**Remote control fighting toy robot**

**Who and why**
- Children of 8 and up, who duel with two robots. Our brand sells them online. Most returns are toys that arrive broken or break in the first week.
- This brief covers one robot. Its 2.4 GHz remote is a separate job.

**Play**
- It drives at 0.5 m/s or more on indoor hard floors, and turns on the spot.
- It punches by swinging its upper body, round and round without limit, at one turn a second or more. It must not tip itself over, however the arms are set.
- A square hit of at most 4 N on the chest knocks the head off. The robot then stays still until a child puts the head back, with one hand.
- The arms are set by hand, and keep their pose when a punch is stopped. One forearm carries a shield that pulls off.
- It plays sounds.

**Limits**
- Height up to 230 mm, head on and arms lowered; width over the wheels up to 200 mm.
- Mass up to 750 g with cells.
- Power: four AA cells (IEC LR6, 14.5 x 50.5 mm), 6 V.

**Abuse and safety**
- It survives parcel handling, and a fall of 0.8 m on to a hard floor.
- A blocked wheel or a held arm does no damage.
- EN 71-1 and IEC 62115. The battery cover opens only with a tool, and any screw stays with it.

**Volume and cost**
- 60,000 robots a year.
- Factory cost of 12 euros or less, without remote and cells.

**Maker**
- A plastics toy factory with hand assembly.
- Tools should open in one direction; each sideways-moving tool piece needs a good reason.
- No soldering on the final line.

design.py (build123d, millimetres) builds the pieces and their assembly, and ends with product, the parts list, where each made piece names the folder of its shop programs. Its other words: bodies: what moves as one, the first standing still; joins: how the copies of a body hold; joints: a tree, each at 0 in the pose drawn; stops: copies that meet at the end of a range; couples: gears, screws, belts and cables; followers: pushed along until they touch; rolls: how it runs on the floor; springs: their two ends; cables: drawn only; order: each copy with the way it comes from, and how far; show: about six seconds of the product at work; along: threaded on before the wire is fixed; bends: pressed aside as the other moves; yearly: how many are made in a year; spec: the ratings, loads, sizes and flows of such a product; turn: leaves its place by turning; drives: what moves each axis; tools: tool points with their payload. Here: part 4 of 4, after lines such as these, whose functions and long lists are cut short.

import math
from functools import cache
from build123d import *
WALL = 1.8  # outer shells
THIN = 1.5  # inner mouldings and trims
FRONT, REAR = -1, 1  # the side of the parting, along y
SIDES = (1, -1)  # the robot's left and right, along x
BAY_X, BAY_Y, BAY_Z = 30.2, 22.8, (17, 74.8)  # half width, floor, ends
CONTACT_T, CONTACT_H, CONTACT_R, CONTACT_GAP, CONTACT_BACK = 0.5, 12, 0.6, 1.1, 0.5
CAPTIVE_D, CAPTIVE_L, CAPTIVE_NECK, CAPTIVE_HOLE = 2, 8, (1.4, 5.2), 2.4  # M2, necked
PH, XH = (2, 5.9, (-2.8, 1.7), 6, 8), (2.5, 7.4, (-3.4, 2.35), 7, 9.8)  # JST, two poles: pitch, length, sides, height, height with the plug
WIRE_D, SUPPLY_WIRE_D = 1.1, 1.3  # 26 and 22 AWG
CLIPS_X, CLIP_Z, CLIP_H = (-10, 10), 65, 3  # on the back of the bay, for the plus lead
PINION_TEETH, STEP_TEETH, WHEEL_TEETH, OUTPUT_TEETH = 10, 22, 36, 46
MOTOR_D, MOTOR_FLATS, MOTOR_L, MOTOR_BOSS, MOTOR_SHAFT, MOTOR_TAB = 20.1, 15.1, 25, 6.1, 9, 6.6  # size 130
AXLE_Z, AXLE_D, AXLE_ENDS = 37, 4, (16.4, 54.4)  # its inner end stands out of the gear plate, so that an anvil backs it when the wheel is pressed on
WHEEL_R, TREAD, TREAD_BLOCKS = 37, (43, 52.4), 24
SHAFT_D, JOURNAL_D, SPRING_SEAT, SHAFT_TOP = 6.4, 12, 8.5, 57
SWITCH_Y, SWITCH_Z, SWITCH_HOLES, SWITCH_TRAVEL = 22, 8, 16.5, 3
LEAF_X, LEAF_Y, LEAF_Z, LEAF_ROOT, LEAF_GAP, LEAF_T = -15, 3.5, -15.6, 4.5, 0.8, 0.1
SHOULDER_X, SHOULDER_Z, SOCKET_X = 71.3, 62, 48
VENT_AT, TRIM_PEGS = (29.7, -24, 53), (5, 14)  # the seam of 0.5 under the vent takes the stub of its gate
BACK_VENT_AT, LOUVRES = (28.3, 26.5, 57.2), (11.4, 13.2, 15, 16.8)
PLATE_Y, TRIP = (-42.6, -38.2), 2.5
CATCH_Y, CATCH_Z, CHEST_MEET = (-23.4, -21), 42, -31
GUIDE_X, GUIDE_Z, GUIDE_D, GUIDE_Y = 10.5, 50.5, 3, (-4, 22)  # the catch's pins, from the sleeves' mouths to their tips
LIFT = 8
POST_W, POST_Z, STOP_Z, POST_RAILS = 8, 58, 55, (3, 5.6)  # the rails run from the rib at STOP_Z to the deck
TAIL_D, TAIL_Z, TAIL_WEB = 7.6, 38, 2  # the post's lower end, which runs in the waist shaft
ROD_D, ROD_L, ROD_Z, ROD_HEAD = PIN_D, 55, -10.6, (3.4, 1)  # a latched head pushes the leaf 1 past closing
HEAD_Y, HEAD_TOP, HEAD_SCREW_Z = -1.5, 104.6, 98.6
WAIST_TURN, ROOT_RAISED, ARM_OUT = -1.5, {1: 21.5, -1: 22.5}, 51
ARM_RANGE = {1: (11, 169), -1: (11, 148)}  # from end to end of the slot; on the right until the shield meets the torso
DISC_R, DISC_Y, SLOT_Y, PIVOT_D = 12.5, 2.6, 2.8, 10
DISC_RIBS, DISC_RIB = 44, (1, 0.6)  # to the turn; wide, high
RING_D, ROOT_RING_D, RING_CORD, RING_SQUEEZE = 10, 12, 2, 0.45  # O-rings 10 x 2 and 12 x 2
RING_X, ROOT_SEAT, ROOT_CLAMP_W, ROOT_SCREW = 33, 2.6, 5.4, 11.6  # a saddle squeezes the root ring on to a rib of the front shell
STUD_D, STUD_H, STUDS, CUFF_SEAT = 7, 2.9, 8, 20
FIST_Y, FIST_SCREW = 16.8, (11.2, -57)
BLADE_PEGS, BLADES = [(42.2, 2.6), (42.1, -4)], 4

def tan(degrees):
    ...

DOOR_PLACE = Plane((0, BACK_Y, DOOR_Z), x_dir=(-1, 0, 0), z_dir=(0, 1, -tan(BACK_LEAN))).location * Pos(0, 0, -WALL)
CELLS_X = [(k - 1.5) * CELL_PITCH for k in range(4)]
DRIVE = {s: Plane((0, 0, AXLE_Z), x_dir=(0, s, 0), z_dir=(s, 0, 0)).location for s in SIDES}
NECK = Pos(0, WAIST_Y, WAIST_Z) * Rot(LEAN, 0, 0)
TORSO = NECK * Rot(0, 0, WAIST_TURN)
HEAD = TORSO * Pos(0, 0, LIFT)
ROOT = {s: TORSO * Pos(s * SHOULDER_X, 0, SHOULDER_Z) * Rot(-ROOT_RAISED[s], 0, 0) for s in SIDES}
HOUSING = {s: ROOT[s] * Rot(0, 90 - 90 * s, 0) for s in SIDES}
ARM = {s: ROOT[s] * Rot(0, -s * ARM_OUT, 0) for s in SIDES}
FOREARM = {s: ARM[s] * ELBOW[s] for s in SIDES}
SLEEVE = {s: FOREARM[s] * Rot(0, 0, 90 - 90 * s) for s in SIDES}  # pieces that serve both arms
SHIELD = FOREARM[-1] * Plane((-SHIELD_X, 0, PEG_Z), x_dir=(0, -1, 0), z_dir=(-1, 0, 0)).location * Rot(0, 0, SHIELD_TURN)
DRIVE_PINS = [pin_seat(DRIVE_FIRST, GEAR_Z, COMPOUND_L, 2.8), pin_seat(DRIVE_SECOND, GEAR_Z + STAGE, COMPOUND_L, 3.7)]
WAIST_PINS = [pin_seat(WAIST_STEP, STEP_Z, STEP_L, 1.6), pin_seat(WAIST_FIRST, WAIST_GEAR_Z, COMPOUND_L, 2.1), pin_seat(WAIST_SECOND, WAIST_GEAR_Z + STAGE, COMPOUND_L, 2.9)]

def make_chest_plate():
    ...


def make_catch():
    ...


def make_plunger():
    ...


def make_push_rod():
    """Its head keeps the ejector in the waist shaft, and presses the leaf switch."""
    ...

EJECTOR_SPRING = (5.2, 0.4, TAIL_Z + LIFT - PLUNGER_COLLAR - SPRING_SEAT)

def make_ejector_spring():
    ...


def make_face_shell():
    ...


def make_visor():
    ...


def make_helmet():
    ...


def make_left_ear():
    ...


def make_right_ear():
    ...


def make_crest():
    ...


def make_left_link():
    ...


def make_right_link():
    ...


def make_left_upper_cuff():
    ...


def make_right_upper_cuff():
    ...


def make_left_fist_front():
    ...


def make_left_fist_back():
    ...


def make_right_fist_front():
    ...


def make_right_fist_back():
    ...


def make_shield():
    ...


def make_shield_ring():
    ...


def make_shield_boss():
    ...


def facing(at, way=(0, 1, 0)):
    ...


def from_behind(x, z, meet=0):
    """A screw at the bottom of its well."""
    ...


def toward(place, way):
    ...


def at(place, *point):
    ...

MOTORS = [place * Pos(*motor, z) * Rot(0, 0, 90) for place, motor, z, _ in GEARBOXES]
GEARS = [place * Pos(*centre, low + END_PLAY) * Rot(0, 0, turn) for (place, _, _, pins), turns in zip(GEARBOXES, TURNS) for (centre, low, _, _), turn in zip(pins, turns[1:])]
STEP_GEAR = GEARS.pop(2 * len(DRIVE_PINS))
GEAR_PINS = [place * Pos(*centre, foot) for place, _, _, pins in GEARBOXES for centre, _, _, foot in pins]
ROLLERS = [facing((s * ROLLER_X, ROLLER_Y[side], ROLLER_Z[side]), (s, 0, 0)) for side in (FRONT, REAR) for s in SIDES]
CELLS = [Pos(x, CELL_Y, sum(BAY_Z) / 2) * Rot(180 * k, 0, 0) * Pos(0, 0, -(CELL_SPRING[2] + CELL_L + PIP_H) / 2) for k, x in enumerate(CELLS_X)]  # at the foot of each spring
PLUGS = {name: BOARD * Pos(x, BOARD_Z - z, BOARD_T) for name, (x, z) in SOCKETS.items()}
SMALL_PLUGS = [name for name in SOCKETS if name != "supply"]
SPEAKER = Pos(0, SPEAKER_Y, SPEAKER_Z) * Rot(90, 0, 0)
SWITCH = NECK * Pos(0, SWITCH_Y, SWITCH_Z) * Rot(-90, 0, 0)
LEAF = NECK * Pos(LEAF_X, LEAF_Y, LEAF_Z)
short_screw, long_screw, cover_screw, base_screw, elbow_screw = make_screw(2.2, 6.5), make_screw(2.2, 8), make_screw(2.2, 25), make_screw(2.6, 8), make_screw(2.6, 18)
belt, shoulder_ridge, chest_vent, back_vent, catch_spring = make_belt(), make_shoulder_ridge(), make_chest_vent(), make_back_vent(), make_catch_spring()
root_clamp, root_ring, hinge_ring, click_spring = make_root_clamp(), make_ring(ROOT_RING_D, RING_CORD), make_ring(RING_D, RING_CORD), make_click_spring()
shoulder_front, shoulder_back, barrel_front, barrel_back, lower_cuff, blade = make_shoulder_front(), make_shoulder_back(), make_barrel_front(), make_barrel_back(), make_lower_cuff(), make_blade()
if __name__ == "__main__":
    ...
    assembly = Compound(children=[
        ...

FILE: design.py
        *[TORSO * Pos(s * VENT_AT[0], *VENT_AT[1:]) * chest_vent for s in SIDES],  # Chest vent
        *[TORSO * Pos(s * BACK_VENT_AT[0], *BACK_VENT_AT[1:]) * back_vent for s in SIDES],  # Back vent
        TORSO * make_chest_plate(),  # Chest plate-1
        TORSO * make_catch(),  # Catch-1
        TORSO * from_behind(0, CATCH_Z, CHEST_MEET) * long_screw,  # Chest screw-1
        *[TORSO * facing((s * GUIDE_X, CATCH_Y[1], GUIDE_Z)) * catch_spring for s in SIDES],  # Catch spring
        TORSO * make_plunger(),  # Plunger-1
        TORSO * Pos(0, 0, ROD_Z) * make_push_rod(),  # Push rod-1
        TORSO * Pos(0, 0, SPRING_SEAT) * make_ejector_spring(),  # Ejector spring-1
        HEAD * make_face_shell(),  # Face shell-1
        HEAD * make_visor(),  # Visor-1
        HEAD * make_helmet(),  # Helmet-1
        HEAD * make_left_ear(),  # Left ear-1
        HEAD * make_right_ear(),  # Right ear-1
        HEAD * make_crest(),  # Crest-1
        HEAD * from_behind(0, HEAD_SCREW_Z, HEAD_Y) * long_screw,  # Head screw-1
        *[HOUSING[s] * shoulder_front for s in SIDES],  # Shoulder front
        *[HOUSING[s] * shoulder_back for s in SIDES],  # Shoulder back
        *[ROOT[s] * from_behind(0, 0, -DISC_Y) * long_screw for s in SIDES],  # Shoulder screw
        *[TORSO * facing((s * RING_X, 0, SHOULDER_Z), (s, 0, 0)) * root_ring for s in SIDES],  # Root ring
        *[ROOT[s] * facing((0, RING_CORD / 2 + 0.4 - DISC_Y, 0)) * hinge_ring for s in SIDES],  # Hinge ring
        *[HOUSING[s] * click_spring for s in SIDES],  # Click spring
        ARM[1] * make_left_link(),  # Left link-1
        ARM[-1] * make_right_link(),  # Right link-1
        *[SLEEVE[s] * barrel_front for s in SIDES],  # Barrel front
        *[SLEEVE[s] * barrel_back for s in SIDES],  # Barrel back
        FOREARM[1] * make_left_upper_cuff(),  # Left upper cuff-1
        FOREARM[-1] * make_right_upper_cuff(),  # Right upper cuff-1
        *[FOREARM[s] * facing((0, CUFF_SEAT, 0)) * elbow_screw for s in SIDES],  # Elbow screw
        *[SLEEVE[s] * lower_cuff for s in SIDES],  # Lower cuff
        FOREARM[1] * make_left_fist_front(),  # Left fist front-1
        FOREARM[1] * make_left_fist_back(),  # Left fist back-1
        FOREARM[-1] * make_right_fist_front(),  # Right fist front-1
        FOREARM[-1] * make_right_fist_back(),  # Right fist back-1
        *[FOREARM[s] * from_behind(s * FIST_SCREW[0], FIST_SCREW[1]) * long_screw for s in SIDES],  # Fist screw
        SHIELD * make_shield(),  # Shield-1
        SHIELD * make_shield_ring(),  # Shield ring-1
        SHIELD * make_shield_boss(),  # Shield boss-1
        *[SHIELD * Rot(0, 0, 360 * k / BLADES) * blade for k in range(BLADES)],  # Blade
    ])


# ---------------------------------------------------------------- Product


def copies(name, *numbers):
    return [f"{name}-{k}" for k in numbers]


def one(*names):
    return [f"{name}-1" for name in names]


def made(material, finish, *names, **words):
    return {name: {"folder": name.lower().replace(" ", "_"), "material": material, "finish": finish, **words} for name in names}


def bought(what, *names, **words):
    return {name: {"bought": what, **words} for name in names}


def hinge(name, on, place, axis=(0, 0, 1), **words):
    return {"name": name, "type": "hinge", "on": on, "moves": name, "at": at(place, 0, 0, 0), "axis": toward(place, axis), **words}


def slide(name, on, place, axis, travel, **words):
    return {**hinge(name, on, place, axis), "type": "slide", "range": travel, **words}


def put(names, way, travel, place=Location()):
    return {"put": [names] if isinstance(names, str) else names, "from": toward(place, way), "travel": travel}


def group(name, first, *steps):
    return {"group": name, "steps": [{"put": [first] if isinstance(first, str) else first}, *steps]}


def gear_steps(k, place, pins):
    """Pins and compound gears go on from the open side."""
    return [put(copies("Gear pin", *range(2 * k - 1, 2 * k - 1 + len(pins))), UP, 30, place), put(f"Compound gear-{2 * k - 1}", UP, 30, place), put(f"Compound gear-{2 * k}", UP, 30, place)]


def plug_step(*names):
    return put([f"Plug-{SMALL_PLUGS.index(name) + 1}" for name in names], AFT, 60)


def roller_steps(side, *numbers):
    return [put(copies("Roller", *numbers), (0, side, 0), 20), *(put(f"Roller pin-{k}", UP, 25, ROLLERS[k - 1]) for k in numbers)]


def arm_steps(s, k, side, Side):
    return group(
        f"{side} arm", f"Barrel front-{k}", put(f"Barrel back-{k}", AFT, 25, SLEEVE[s]), put(f"Lower cuff-{k}", DOWN, 30, FOREARM[s]),
        put(f"{Side} fist front-1", FORE, 30, FOREARM[s]), put(f"{Side} fist back-1", AFT, 30, FOREARM[s]), put(f"Fist screw-{k}", AFT, 30, FOREARM[s]),
        put(f"{Side} upper cuff-1", UP, 25, FOREARM[s]), put(f"{Side} link-1", UP, 30, FOREARM[s]), put(f"Elbow screw-{k}", AFT, 30, FOREARM[s]),
        put(f"Hinge ring-{k}", FORE, 30, ROOT[s]), put(f"Shoulder back-{k}", AFT, 30, ROOT[s]), put(f"Click spring-{k}", FORE, 15, ROOT[s]), put(f"Shoulder front-{k}", FORE, 30, ROOT[s]), put(f"Shoulder screw-{k}", AFT, 30, ROOT[s]),
        put(f"Root ring-{k}", (-s, 0, 0), 10, TORSO),
    )


def lead(colour, *points, d=WIRE_D):
    """A wire in the base. Its ends and clips are a place and a direction; between them it runs through the places given."""
    places = [Vector(point[0] if len(point) == 2 else point) for point in points]
    smooth = lambda k: (places[k] - places[k - 1]).normalized() + (places[k + 1] - places[k]).normalized()
    return {"d": d, "finish": f"{colour} plastic", "through": [["base", list(place), list(point[1] if len(point) == 2 else smooth(k))] for k, (place, point) in enumerate(zip(places, points))]}


def on(place, point, way):
    return at(place, *point), way


def pole(name, pin, way=(0, 1, 0)):
    pitch, _, sides, _, top = XH if name == "supply" else PH
    return on(PLUGS[name], ((pin - 1.5) * pitch, sum(sides) / 2, top), way)


def tab(k, end, way):
    return on(MOTORS[k], (end * MOTOR_TAB, 0, -MOTOR_L - 3), way)


def tag(k, way):
    return (CELLS_X[k], BAY_Y - 3, BAY_Z[1] - CONTACT_BACK - CONTACT_T), way


DARK, WHITE, PALE, TEAL, METALLIC = "#4c4648 plastic", "#ebe9f1 plastic", "#cfd0d6 plastic", "#35b8cf plastic", "#858082 plastic"
MOTOR = "small brushed DC motor 130, 6 V, 12500 rpm, with knurled shaft and suppressor"
LOUDSPEAKER = "small loudspeaker 28 x 5, 8 ohm, 0.5 W"
POWER_SWITCH = "panel slide switch SPDT, 3 mm travel, 30 V 0.5 A"
LEAF_SWITCH = "leaf switch, normally open, closes at 1 mm, 3 mm overtravel, 16 V 0.5 A"
HANDS = [(1, 1, "left", "Left"), (-1, 2, "right", "Right")]
AXES = ["left wheel", "right wheel", "waist"]
OUTPUTS = ["Output gear-1", "Output gear-2", "Clutch gear-1"]
SPRUNG = ["Link contact-1", "Link contact-2", "Link contact-3", "End contact-2"]  # at the minus pole of each cell
PLUG_NUMBERS = range(1, len(SMALL_PLUGS) + 1)
DOOR_SWING = 25
UP, DOWN, FORE, AFT = (0, 0, 1), (0, 0, -1), (0, -1, 0), (0, 1, 0)

product = {
    "name": "Remote-controlled fighting robot",
    "yearly": 60000,
    "pieces": {
        **made("ABS", DARK, "Base front", "Base rear", "Battery door", "Wheel", "Gear plate", "Gear cover", "Neck housing", "Neck plate", "Motor bar", "Chest plate", "Left link", "Right link", "Shaft clamp", "Root clamp"),
        **made("ABS", PALE, "Front panel"),
        **made("ABS", WHITE, "Torso front", "Torso back", "Face shell", "Left ear", "Right ear", "Shoulder front", "Shoulder back", "Barrel front", "Barrel back", "Shield"),
        **made("ABS", TEAL, "Belt", "Crest", "Left upper cuff", "Right upper cuff", "Lower cuff", "Shield boss"),
        **made("ABS", METALLIC, "Shoulder ridge", "Chest vent", "Back vent", "Helmet", "Left fist front", "Left fist back", "Right fist front", "Right fist back"),
        **made("PVC", METALLIC, "Blade"),  # a plasticised grade, which gives way
        **made("PVC", DARK, "Wheel cap"),  # the same grade, as a child can fall on the spikes
        **made("PC", "#2c0a0c plastic", "Visor"),
        **made("acetal (POM)", "white plastic", "Roller", "Pinion", "Step gear", "Compound gear", "Output gear", "Waist shaft", "Clutch spider", "Catch", "Plunger"),
        **made("acetal (POM)", "white plastic", "Click spring", flexible=True),
        **made("PA6", "white plastic", "Clutch gear"),
        **made("TPE", "grey rubber", "Shield ring"),
        **made("cold-heading steel C10C", "nickel", "Axle", "Roller pin", "Gear pin", "Push rod"),
        **made("steel DC01", "nickel", "Link contact", "End contact"),
        **made("spring steel", "nickel", "Cell spring", "Catch spring", "Ejector spring"),
        **made("FR4", "green plastic", "Board"),
        **bought("TAPPING 2.2x6.5", "Board screw", "Neck screw", "Bar screw", "Switch screw"),
        **bought("TAPPING 2.2x8", "Collar screw", "Leaf screw", "Torso screw", "Clamp screw", "Chest screw", "Head screw", "Shoulder screw", "Fist screw"),
        **bought("TAPPING 2.2x25", "Cover screw"),
        **bought("TAPPING 2.6x8", "Base screw"),
        **bought("TAPPING 2.6x18", "Elbow screw"),
        **bought("captive pan head screw M2 x 8, necked shank", "Door screw", material="steel", finish="zinc steel", grams=0.25,
                 threads=[{"male": True, "d": CAPTIVE_D, "pitch": 0.4, "from": [0, 0, -CAPTIVE_NECK[1]], "to": [0, 0, -CAPTIVE_L]}]),
        **bought("nylon retaining washer for M2, 4 x 0.5", "Door washer", material="PA6", finish="white plastic", grams=0.01, flexible=True),
        **bought("INSERT M2x4", "Door insert"),
        **bought("ORING 12x2", "Root ring"),
        **bought("ORING 10x2", "Hinge ring"),
        **bought("CELL AA", "Cell", grams=23),
        **bought(MOTOR, "Motor", material="steel", finish="zinc steel", grams=16.6),
        **bought(MOTOR, "Motor shaft", material="steel", finish="steel", grams=0.27),
        **bought(LOUDSPEAKER, "Speaker basket", material="zinc steel", finish="zinc steel", grams=5.2),
        **bought(LOUDSPEAKER, "Speaker cone", material="paper or polyester film", finish="black", grams=0.16, flexible=True),
        **bought(LOUDSPEAKER, "Speaker gasket", material="grey board", finish="grey", grams=0.08),
        **bought(LOUDSPEAKER, "Speaker terminals", material="epoxy board with solder pads", finish="green", grams=0.03),
        **bought(POWER_SWITCH, "Power switch", material="steel", finish="blackened steel", grams=1.2),
        **bought(POWER_SWITCH, "Power lever", material="acetal (POM)", finish="#d0141c plastic", grams=0.1),
        **bought(LEAF_SWITCH, "Leaf switch", material="PA6", finish="black plastic", grams=0.4),
        **bought(LEAF_SWITCH, "Leaf", material="phosphor bronze", finish="brass", grams=0.05, flexible=True),
        **bought(LEAF_SWITCH, "Contact leaf", material="phosphor bronze", finish="brass", grams=0.02, flexible=True),
        **bought("board socket JST B2B-PH-K, 2 poles, 2 A", "Socket", material="PA6 with tinned brass pins", finish="white plastic", grams=0.15),
        **bought("crimp plug JST PHR-2, 2 poles, 2 A", "Plug", material="PA6 with tinned contacts", finish="white plastic", grams=0.1),
        **bought("board socket JST B2B-XH-A, 2 poles, 3 A", "Supply socket", material="PA6 with tinned brass pins", finish="white plastic", grams=0.25),
        **bought("crimp plug JST XHP-2, 2 poles, 3 A", "Supply plug", material="PA6 with tinned contacts", finish="white plastic", grams=0.2),
    },
    "bodies": {
        "base": one("Base front"),
        **{f"{side} wheel": [f"{name}-{k}" for name in ("Wheel", "Wheel cap", "Axle", "Output gear")] for _, k, side, _ in HANDS},
        **{f"{axis} rotor": [f"Motor shaft-{k}", f"Pinion-{k}"] for k, axis in enumerate(AXES, 1)},
        **{f"{axis} gear {n}": [f"Compound gear-{2 * k + n}"] for k, axis in enumerate(AXES) for n in (1, 2)},
        "waist step gear": one("Step gear"),
        **{f"roller {k}": [f"Roller-{k}"] for k in (1, 2, 3, 4)},
        "power": one("Power lever"),
        "leaf": one("Leaf"),
        "waist": one("Torso front", "Torso back", "Waist shaft", "Clutch gear", "Clutch spider", "Shaft clamp") + copies("Torso screw", 1, 2, 3, 4) + copies("Clamp screw", *range(1, 7))
        + [f"{name}-{k}" for name in ("Belt", "Shoulder ridge", "Chest vent", "Back vent", "Catch spring", "Root clamp") for k in (1, 2)],
        "chest": one("Chest plate", "Catch", "Chest screw"),
        "ejector": one("Plunger", "Push rod", "Ejector spring"),
        "head": one("Face shell", "Visor", "Helmet", "Left ear", "Right ear", "Crest", "Head screw"),
        **{f"{side} shoulder": [f"{name}-{k}" for name in ("Shoulder front", "Shoulder back", "Shoulder screw", "Root ring", "Hinge ring", "Click spring")] for _, k, side, _ in HANDS},
        **{f"{side} arm": one(*(f"{Side} {name}" for name in ("link", "upper cuff", "fist front", "fist back"))) + [f"{name}-{k}" for name in ("Barrel front", "Barrel back", "Lower cuff", "Elbow screw", "Fist screw")] for _, k, side, Side in HANDS},
        "shield": one("Shield", "Shield ring", "Shield boss") + copies("Blade", 1, 2, 3, 4),
    },
    "joints": [
        *[hinge(f"{side} wheel", "base", Pos(s * TREAD[0], 0, AXLE_Z), (1, 0, 0)) for s, _, side, _ in HANDS],
        hinge("waist", "base", TORSO),
        *[hinge(f"{axis} rotor", "base", place, way) for axis, place, way in zip(AXES, MOTORS, (UP, DOWN, UP))],
        *[hinge(f"{axis} gear {n}", "base", GEARS[2 * k + n - 1], (UP, DOWN, UP)[k]) for k, axis in enumerate(AXES) for n in (1, 2)],
        hinge("waist step gear", "base", STEP_GEAR),
        *[hinge(f"roller {k}", "base", place) for k, place in enumerate(ROLLERS, 1)],
        slide("power", "base", SWITCH, (1, 0, 0), [0, SWITCH_TRAVEL], holds_by=one("Power lever", "Power switch")),
        hinge("leaf", "base", LEAF * Pos(LEAF_ROOT - 1, -LEAF_Y, -LEAF_T / 2), AFT, range=[0, 18], flexes="Leaf-1"),
        slide("chest", "waist", TORSO * Pos(0, CATCH_Y[0], CATCH_Z), AFT, [0, TRIP]),
        slide("ejector", "waist", TORSO * Pos(0, 0, TAIL_Z + LIFT), UP, [-LIFT, 0]),
        # Pressed down, the chin pushes the catch aside by its ramp; set free, the head is thrown right off
        slide("head", "waist", HEAD * Pos(0, 0, POST_Z), UP, [-LIFT, 40], comes_out=True, after={"chest": TRIP}, holds_by=one("Catch", "Face shell")),
        *[hinge(f"{side} shoulder", "waist", ROOT[s], (-1, 0, 0), holds_by=[f"Root ring-{k}", f"Root clamp-{k}"]) for s, k, side, _ in HANDS],
        *[hinge(f"{side} arm", f"{side} shoulder", ROOT[s], (0, -s, 0), range=[end - ARM_OUT for end in ARM_RANGE[s]], holds_by=[f"Click spring-{k}", f"{Side} link-1"]) for s, k, side, Side in HANDS],
        hinge("shield", "right arm", SHIELD, type="turn-slide", range={"slide": [0, 10], "turn": [-180, 180]}, comes_out=True, holds_by=one("Shield ring", "Right upper cuff")),
    ],
    "joins": [
        *[[a, b, "glue"] for a, b in (one("Front panel", "Base front"), one("Speaker gasket", "Front panel"), one("Visor", "Face shell"), one("Crest", "Helmet"), one("Left ear", "Helmet"), one("Right ear", "Helmet"), one("Shield boss", "Shield"))],
        *[[f"{a}-{k}", b, "glue"] for a, b in (("Chest vent", "Torso front-1"), ("Back vent", "Torso back-1"), ("Shoulder ridge", "Torso front-1")) for k in (1, 2)],
        ["Belt-1", "Torso front-1", "glue"],
        ["Belt-2", "Torso back-1", "glue"],
        *[[blade, "Shield-1", "glue"] for blade in copies("Blade", 1, 2, 3, 4)],
        *[[f"{a}-{k}", f"{b}-{k}", how] for a, b, how in (("Wheel cap", "Wheel", "glue"), ("Axle", "Wheel", "press"), ("Axle", "Output gear", "press")) for k in (1, 2)],
        *[[f"Pinion-{k}", f"Motor shaft-{k}", "press"] for k in (1, 2, 3)],
        *[[f"Gear pin-{k}", ("Gear plate-1", "Gear plate-2", "Neck plate-1")[min(k - 1, 4) // 2], "press"] for k in range(1, len(GEAR_PINS) + 1)],
        *[[f"Roller pin-{k}", "Base front-1" if k < 3 else "Base rear-1", "press"] for k in (1, 2, 3, 4)],
        *[[contact, "Base rear-1", "press"] for contact in copies("Link contact", 1, 2, 3) + copies("End contact", 1, 2)],
        *[[f"Cell spring-{k}", contact, "solder"] for k, contact in enumerate(SPRUNG, 1)],
        *[[f"Socket-{k}", "Board-1", "solder"] for k in PLUG_NUMBERS],
        *[[f"Plug-{k}", f"Socket-{k}", "press"] for k in PLUG_NUMBERS],  # held by their contacts and a bump, and pulled by hand
        ["Supply socket-1", "Board-1", "solder"],
        ["Supply plug-1", "Supply socket-1", "press"],
        ["Push rod-1", "Plunger-1", "press"],
        ["Door insert-1", "Base rear-1", "press"],
    ],
    "couples": [
        {"follows": f"{axis} {follower}", "drive": f"{axis} {driver}".strip(), "ratio": -teeth / PINION_TEETH, "between": pair}
        for k, axis in enumerate(AXES, 1)
        for follower, driver, teeth, pair in (
            ("gear 2", "", OUTPUT_TEETH, [f"Compound gear-{2 * k}", OUTPUTS[k - 1]]),
            ("gear 1", "gear 2", WHEEL_TEETH, copies("Compound gear", 2 * k - 1, 2 * k)),
            ("step gear", "gear 1", WHEEL_TEETH, ["Step gear-1", f"Compound gear-{2 * k - 1}"]) if axis == "waist" else ("rotor", "gear 1", WHEEL_TEETH, [f"Pinion-{k}", f"Compound gear-{2 * k - 1}"]),
        )
    ] + [{"follows": "waist rotor", "drive": "waist step gear", "ratio": -STEP_TEETH / PINION_TEETH, "between": ["Pinion-3", "Step gear-1"]}],
    "drives": [{"joint": axis, "by": [f"Motor-{k}", f"Motor shaft-{k}"], **({"rated": 0.06, "peak": 0.1, "speed": 450} if axis == "waist" else {"rated": 0.03, "peak": 0.15, "speed": 900})} for k, axis in enumerate(AXES, 1)],
    "tools": [{"on": f"{Side} fist front-1", "at": at(FOREARM[s], -s, 0, -59), "payload_kg": 0.025} for s, _, _, Side in HANDS],
    # It rests on the wheels and the front rollers, and rocks by 1.3 degrees on to the rear rollers when its weight comes behind the axle
    "rolls": {"along": [0, -1, 0], "wheels": [["left wheel", "Wheel-1"], ["right wheel", "Wheel-2"], ["roller 1", "Roller-1"], ["roller 2", "Roller-2"]]},
    "stops": [
        {"joint": "chest", "at": 0, "between": one("Catch", "Torso front")},
        {"joint": "chest", "at": TRIP, "between": one("Catch", "Torso back")},
        {"joint": "ejector", "at": 0, "between": one("Push rod", "Waist shaft")},
    ],
    "followers": [{"joint": "ejector", "between": one("Plunger", "Helmet"), "toward": 1}, {"joint": "leaf", "between": one("Leaf", "Push rod"), "toward": -1}],
    "bends": [one("Contact leaf", "Leaf"), *([f"Click spring-{k}", f"{Side} link-1"] for _, k, _, Side in HANDS)],
    "springs": [
        {"copy": "Ejector spring-1", "from": ["waist", at(TORSO, 0, 0, SPRING_SEAT)], "to": ["ejector", at(TORSO, 0, 0, SPRING_SEAT + EJECTOR_SPRING[2])]},
        *[{"copy": f"Catch spring-{k}", "from": ["chest", at(TORSO, s * GUIDE_X, CATCH_Y[1], GUIDE_Z)], "to": ["waist", at(TORSO, s * GUIDE_X, GUIDE_Y[0], GUIDE_Z)]} for s, k, _, _ in HANDS],
    ],
    # Rails. Battery: four AA cells, 6 V, 3 A at most with all motors stalled, by 22 AWG to the supply plug (3 A) and a resettable fuse of 1.5 A, which a diode trips if the cells are reversed.
    # An AO3401A (4 A) switches that rail; the power switch, plug 6, carries only its gate's current.
    # 3.3 V, 40 mA, from the board's regulator: controller, radio and the bridges' logic.
    # Right wheel, left wheel and waist motor, plugs 1, 2 and 3: one DRV8210P bridge each (1.76 A), behind a resettable fuse of its own that holds 0.35 A and opens when the motor stalls (1 A).
    # Head switch, plug 4: open while the head is off, which puts all three bridges to sleep. Speaker, plug 5: a transistor from the battery rail.
    # The controller's program, and the remote that it listens to, are not part of this design
    "cables": [
        # The supply's slack lies folded on the left wheel's gearbox, well above the screw tubes of the rear shell
        lead("red", tag(0, (-0.3, 0, -1)), (-20.5, 20, 66.5), *(((x, BAY_Y - THIN - 1.3, CLIP_Z), (1, 0, 0)) for x in (CLIPS_X[0] - 2, CLIPS_X[1] + 2)), (23.5, 16.5, 64), (22, -3.5, 61.5), (26.5, -6.5, 59), (33, -1.5, 57), (33, 12, 56),
             (26.5, 16.5, 55.5), (20, 10.5, 55), (20, -6, 56.5), pole("supply", 1, FORE), d=SUPPLY_WIRE_D),
        lead("black", tag(3, (-0.3, -0.2, -0.9)), (29.5, 11.5, 61.5), (24, -4, 62), (29, -7.5, 61), (34.5, -2.5, 59.5), (32.5, 11.5, 61), (26.5, 16, 58), (18.5, 11, 57.5), (23.5, -6, 57), pole("supply", 2, FORE), d=SUPPLY_WIRE_D),
        lead("blue", pole("switch", 1), (25, -4, 65.5), (18.5, 14.5, 68), (19, 17, 78), (13, 18, 88), (4, 19, 91), on(SWITCH, (0, 0.75, -6.3), (-0.3, -0.3, 0.9))),
        lead("blue", pole("switch", 2), (30, -1, 65), (20.5, 12.5, 67), (18, 16, 77), (14, 18, 85), (5.5, 17.5, 90.5), on(SWITCH, (3, 0.75, -6.3), (-0.4, -0.3, 0.9))),
        lead("white", pole("head", 1), (-29, -5, 60), (-26, 4, 63.5), on(LEAF, (-6, -LEAF_Y, 0.5), (0.8, 0.3, 0.5))),
        lead("white", pole("head", 2), (-26, -5, 59.5), (-23, 5, 62), on(LEAF, (-5.4, -LEAF_Y, -1.6), (0.3, 0.3, 0.9))),
        lead("yellow", pole("speaker", 1), (-25, -11, 53), (-14, -12, 54), (-6, -19, 52), on(SPEAKER, (-1.35, -8.9, -4.4), (0.5, -0.8, -0.2))),
        lead("yellow", pole("speaker", 2), (-24.5, -13, 52.5), (-13, -14, 52.5), (-3, -19, 49), on(SPEAKER, (1.35, -8.9, -4.4), (0.4, -0.9, 0))),
        lead("red", pole("waist", 1), (-19, -6, 58), (-10.5, -5, 49), (-0.5, -10.5, 40), tab(2, -1, (0.6, 0.5, 0.2))),
        lead("black", pole("waist", 2), (-16, -8, 59), (-9, 1, 50), (-0.5, 5, 41.5), tab(2, 1, (0.7, 0.1, 0.5))),
        lead("red", pole("left", 1), (-4.5, -11.5, 32.5), (-8, -7.5, 28.5), tab(0, 1, (-0.5, -0.3, -0.9))),
        lead("black", pole("left", 2), (-3, -8, 32), (-7.5, -1.5, 27.5), (-9.5, -2, 15), tab(0, -1, (0.1, -1, -0.8))),
        lead("red", pole("right", 2), (5, -8, 32.5), (6, 2, 29.5), tab(1, 1, (0.2, 0.5, -1))),
        lead("black", pole("right", 1), (1.5, -7, 31), (8, 0, 26.5), (9, 1, 15.5), tab(1, -1, (-0.3, 1, -0.8))),
    ],
    "order": [
        *[group(f"motor {k}", [f"Motor-{k}", f"Motor shaft-{k}"], put(f"Pinion-{k}", UP, 10, place)) for k, place in enumerate(MOTORS, 1)],
        *[group(f"axle {k}", f"Axle-{k}", put(f"Output gear-{k}", DOWN, 25, DRIVE[s])) for s, k, _, _ in HANDS],
        *[group(f"wheel {k}", f"Wheel-{k}", put(f"Wheel cap-{k}", UP, 10, DRIVE[s])) for s, k, _, _ in HANDS],
        # The wheels are pressed on while an anvil between the gear plates backs both axles
        group(
            "wheel drive", "Gear plate-1", put("@motor 1", DOWN, 40, DRIVE[1]), put("@motor 2", DOWN, 40, DRIVE[1]), put("Gear plate-2", DOWN, 40, DRIVE[1]),
            *(step for s, k, _, _ in HANDS for step in (*gear_steps(k, DRIVE[s], DRIVE_PINS), put(f"@axle {k}", UP, 30, DRIVE[s]), put(f"Gear cover-{k}", UP, 45, DRIVE[s]), put(copies("Cover screw", 2 * k - 1, 2 * k), UP, 45, DRIVE[s]))),
            *(put(f"@wheel {k}", UP, 25, DRIVE[s]) for s, k, _, _ in HANDS),
        ),
        group("waist shaft", "Waist shaft-1", put("Push rod-1", DOWN, 60, TORSO), put("Ejector spring-1", UP, 55, TORSO), put("Plunger-1", UP, 25, TORSO)),
        # The switch's leads are soldered on first; they drop out of the open housing, and lie in the slot of the plate when it goes on
        group("neck housing", "Neck housing-1", put(one("Power switch", "Power lever"), AFT, 20, NECK), put(copies("Switch screw", 1, 2), AFT, 20, NECK)),
        group(
            "neck", "Neck plate-1", put("@motor 3", DOWN, 45, NECK), put("Motor bar-1", DOWN, 10, NECK), put(copies("Bar screw", 1, 2), DOWN, 15, NECK), *gear_steps(3, NECK, WAIST_PINS), put("Step gear-1", UP, 30, NECK),
            put("Clutch gear-1", UP, 20, NECK), put("Clutch spider-1", UP, 15, NECK), put("@waist shaft", UP, 25, NECK), put("@neck housing", UP, 75, NECK), put(copies("Neck screw", 1, 2), DOWN, 45, NECK),
            put(one("Leaf switch", "Leaf", "Contact leaf"), DOWN, 30, NECK), put("Leaf screw-1", DOWN, 40, NECK),
        ),
        group("board", "Board-1", put(copies("Socket", *PLUG_NUMBERS) + one("Supply socket"), AFT, 10)),
        *[group(f"sprung {contact}", contact, put(f"Cell spring-{k}", UP, 10, CELLS[k - 1])) for k, contact in enumerate(SPRUNG, 1)],
        group("base rear", "Base rear-1", put("Door insert-1", AFT, 15), *roller_steps(REAR, 3, 4), put("End contact-1", AFT, 35), *(put(f"@sprung {contact}", AFT, 35) for contact in SPRUNG)),
        *[arm_steps(*hand) for hand in HANDS],
        group(
            "torso front", "Torso front-1", put(["Belt-1", *copies("Chest vent", 1, 2)], FORE, 30, TORSO), put("Catch-1", AFT, 40, TORSO), put("Chest plate-1", FORE, 20, TORSO), put("Chest screw-1", AFT, 50, TORSO),
            put(copies("Catch spring", 1, 2), AFT, 50, TORSO), *(put(f"@{side} arm", AFT, 25, TORSO) for _, _, side, _ in HANDS),
            put(copies("Root clamp", 1, 2), AFT, 25, TORSO), put(copies("Clamp screw", 3, 4, 5, 6), AFT, 25, TORSO),
        ),
        group("torso back", "Torso back-1", put(["Belt-2", *copies("Back vent", 1, 2)], AFT, 30, TORSO)),
        group(
            "head", "Face shell-1", put("Visor-1", AFT, 30, TORSO), put("Helmet-1", AFT, 20, TORSO), put("Head screw-1", AFT, 55, TORSO),
            put("Left ear-1", (1, 0, 0), 15, TORSO), put("Right ear-1", (-1, 0, 0), 15, TORSO), put("Crest-1", UP, 10, TORSO),
        ),
        group("shield", "Shield-1", put("Shield ring-1", UP, 25, SHIELD), put(["Shield boss-1", *copies("Blade", 1, 2, 3, 4)], UP, 25, SHIELD)),
        {"put": one("Base front")},
        *roller_steps(FRONT, 1, 2),
        put("Front panel-1", AFT, 45),
        put(one("Speaker basket", "Speaker cone", "Speaker gasket", "Speaker terminals"), AFT, 40),
        put("@board", AFT, 35),
        put(copies("Board screw", 1, 2), AFT, 40),
        # Each unit brings its leads and their plugs, which go in from the open rear once it is seated; the supply's has slack for the rear shell to stand 70 off
        plug_step("speaker"),
        put("@wheel drive", AFT, 80),
        plug_step("left", "right"),
        {"put": ["@neck"], "path": [[0, 6, 0], [0, 60, 30]]},
        plug_step("waist", "head", "switch"),
        put("Supply plug-1", AFT, 60),
        put("@base rear", AFT, 60),
        put(copies("Base screw", 1, 2) + copies("Collar screw", 1, 2), AFT, 80),
        put("@torso front", FORE, 60, TORSO),
        put("Shaft clamp-1", AFT, 30, TORSO),
        put(copies("Clamp screw", 1, 2), AFT, 30, TORSO),
        put("@torso back", AFT, 45, TORSO),
        put(copies("Torso screw", 1, 2, 3, 4), AFT, 50, TORSO),
        put(copies("Shoulder ridge", 1, 2), UP, 15, TORSO),
        put("@head", UP, 45, TORSO),
        put("@shield", UP, 15, SHIELD),
        put(copies("Cell", 1, 2, 3, 4), AFT, 30),
        put("Door washer-1", AFT, 15),
        {**put("Battery door-1", (0, 1, tan(DOOR_SWING)), 30, DOOR_PLACE), "turn": {"at": at(DOOR_PLACE, 0, 0, WALL), "axis": [-1, 0, 0], "angle": DOOR_SWING}},
        put("Door screw-1", AFT, 15),  # its thread is wound through the washer, which then stays on its neck
    ],
    "show": [
        {"move": {"power": SWITCH_TRAVEL, "chest": TRIP}, "seconds": 0.3},
        {"move": {"head": -LIFT}, "seconds": 0.4},
        {"move": {"chest": 0}, "seconds": 0.2},
        {"move": {"left shoulder": 25, "right shoulder": 15, "left arm": 2 * 360 / DISC_RIBS, "right arm": 360 / DISC_RIBS}, "seconds": 0.7},
        {"move": {"roll": 200}, "seconds": 1},
        {"move": {"waist": -60}, "seconds": 0.4},
        {"move": {"waist": 360}, "seconds": 1.8},
        {"move": {"roll": 60}, "seconds": 0.7},
        {"move": {"chest": TRIP}, "seconds": 0.2},
        {"move": {"head": 40}, "seconds": 0.4},
    ],
    "spec": {
        "grams": 612,
        "size": [None, None, 200],
        "volts": 6,
    },
}
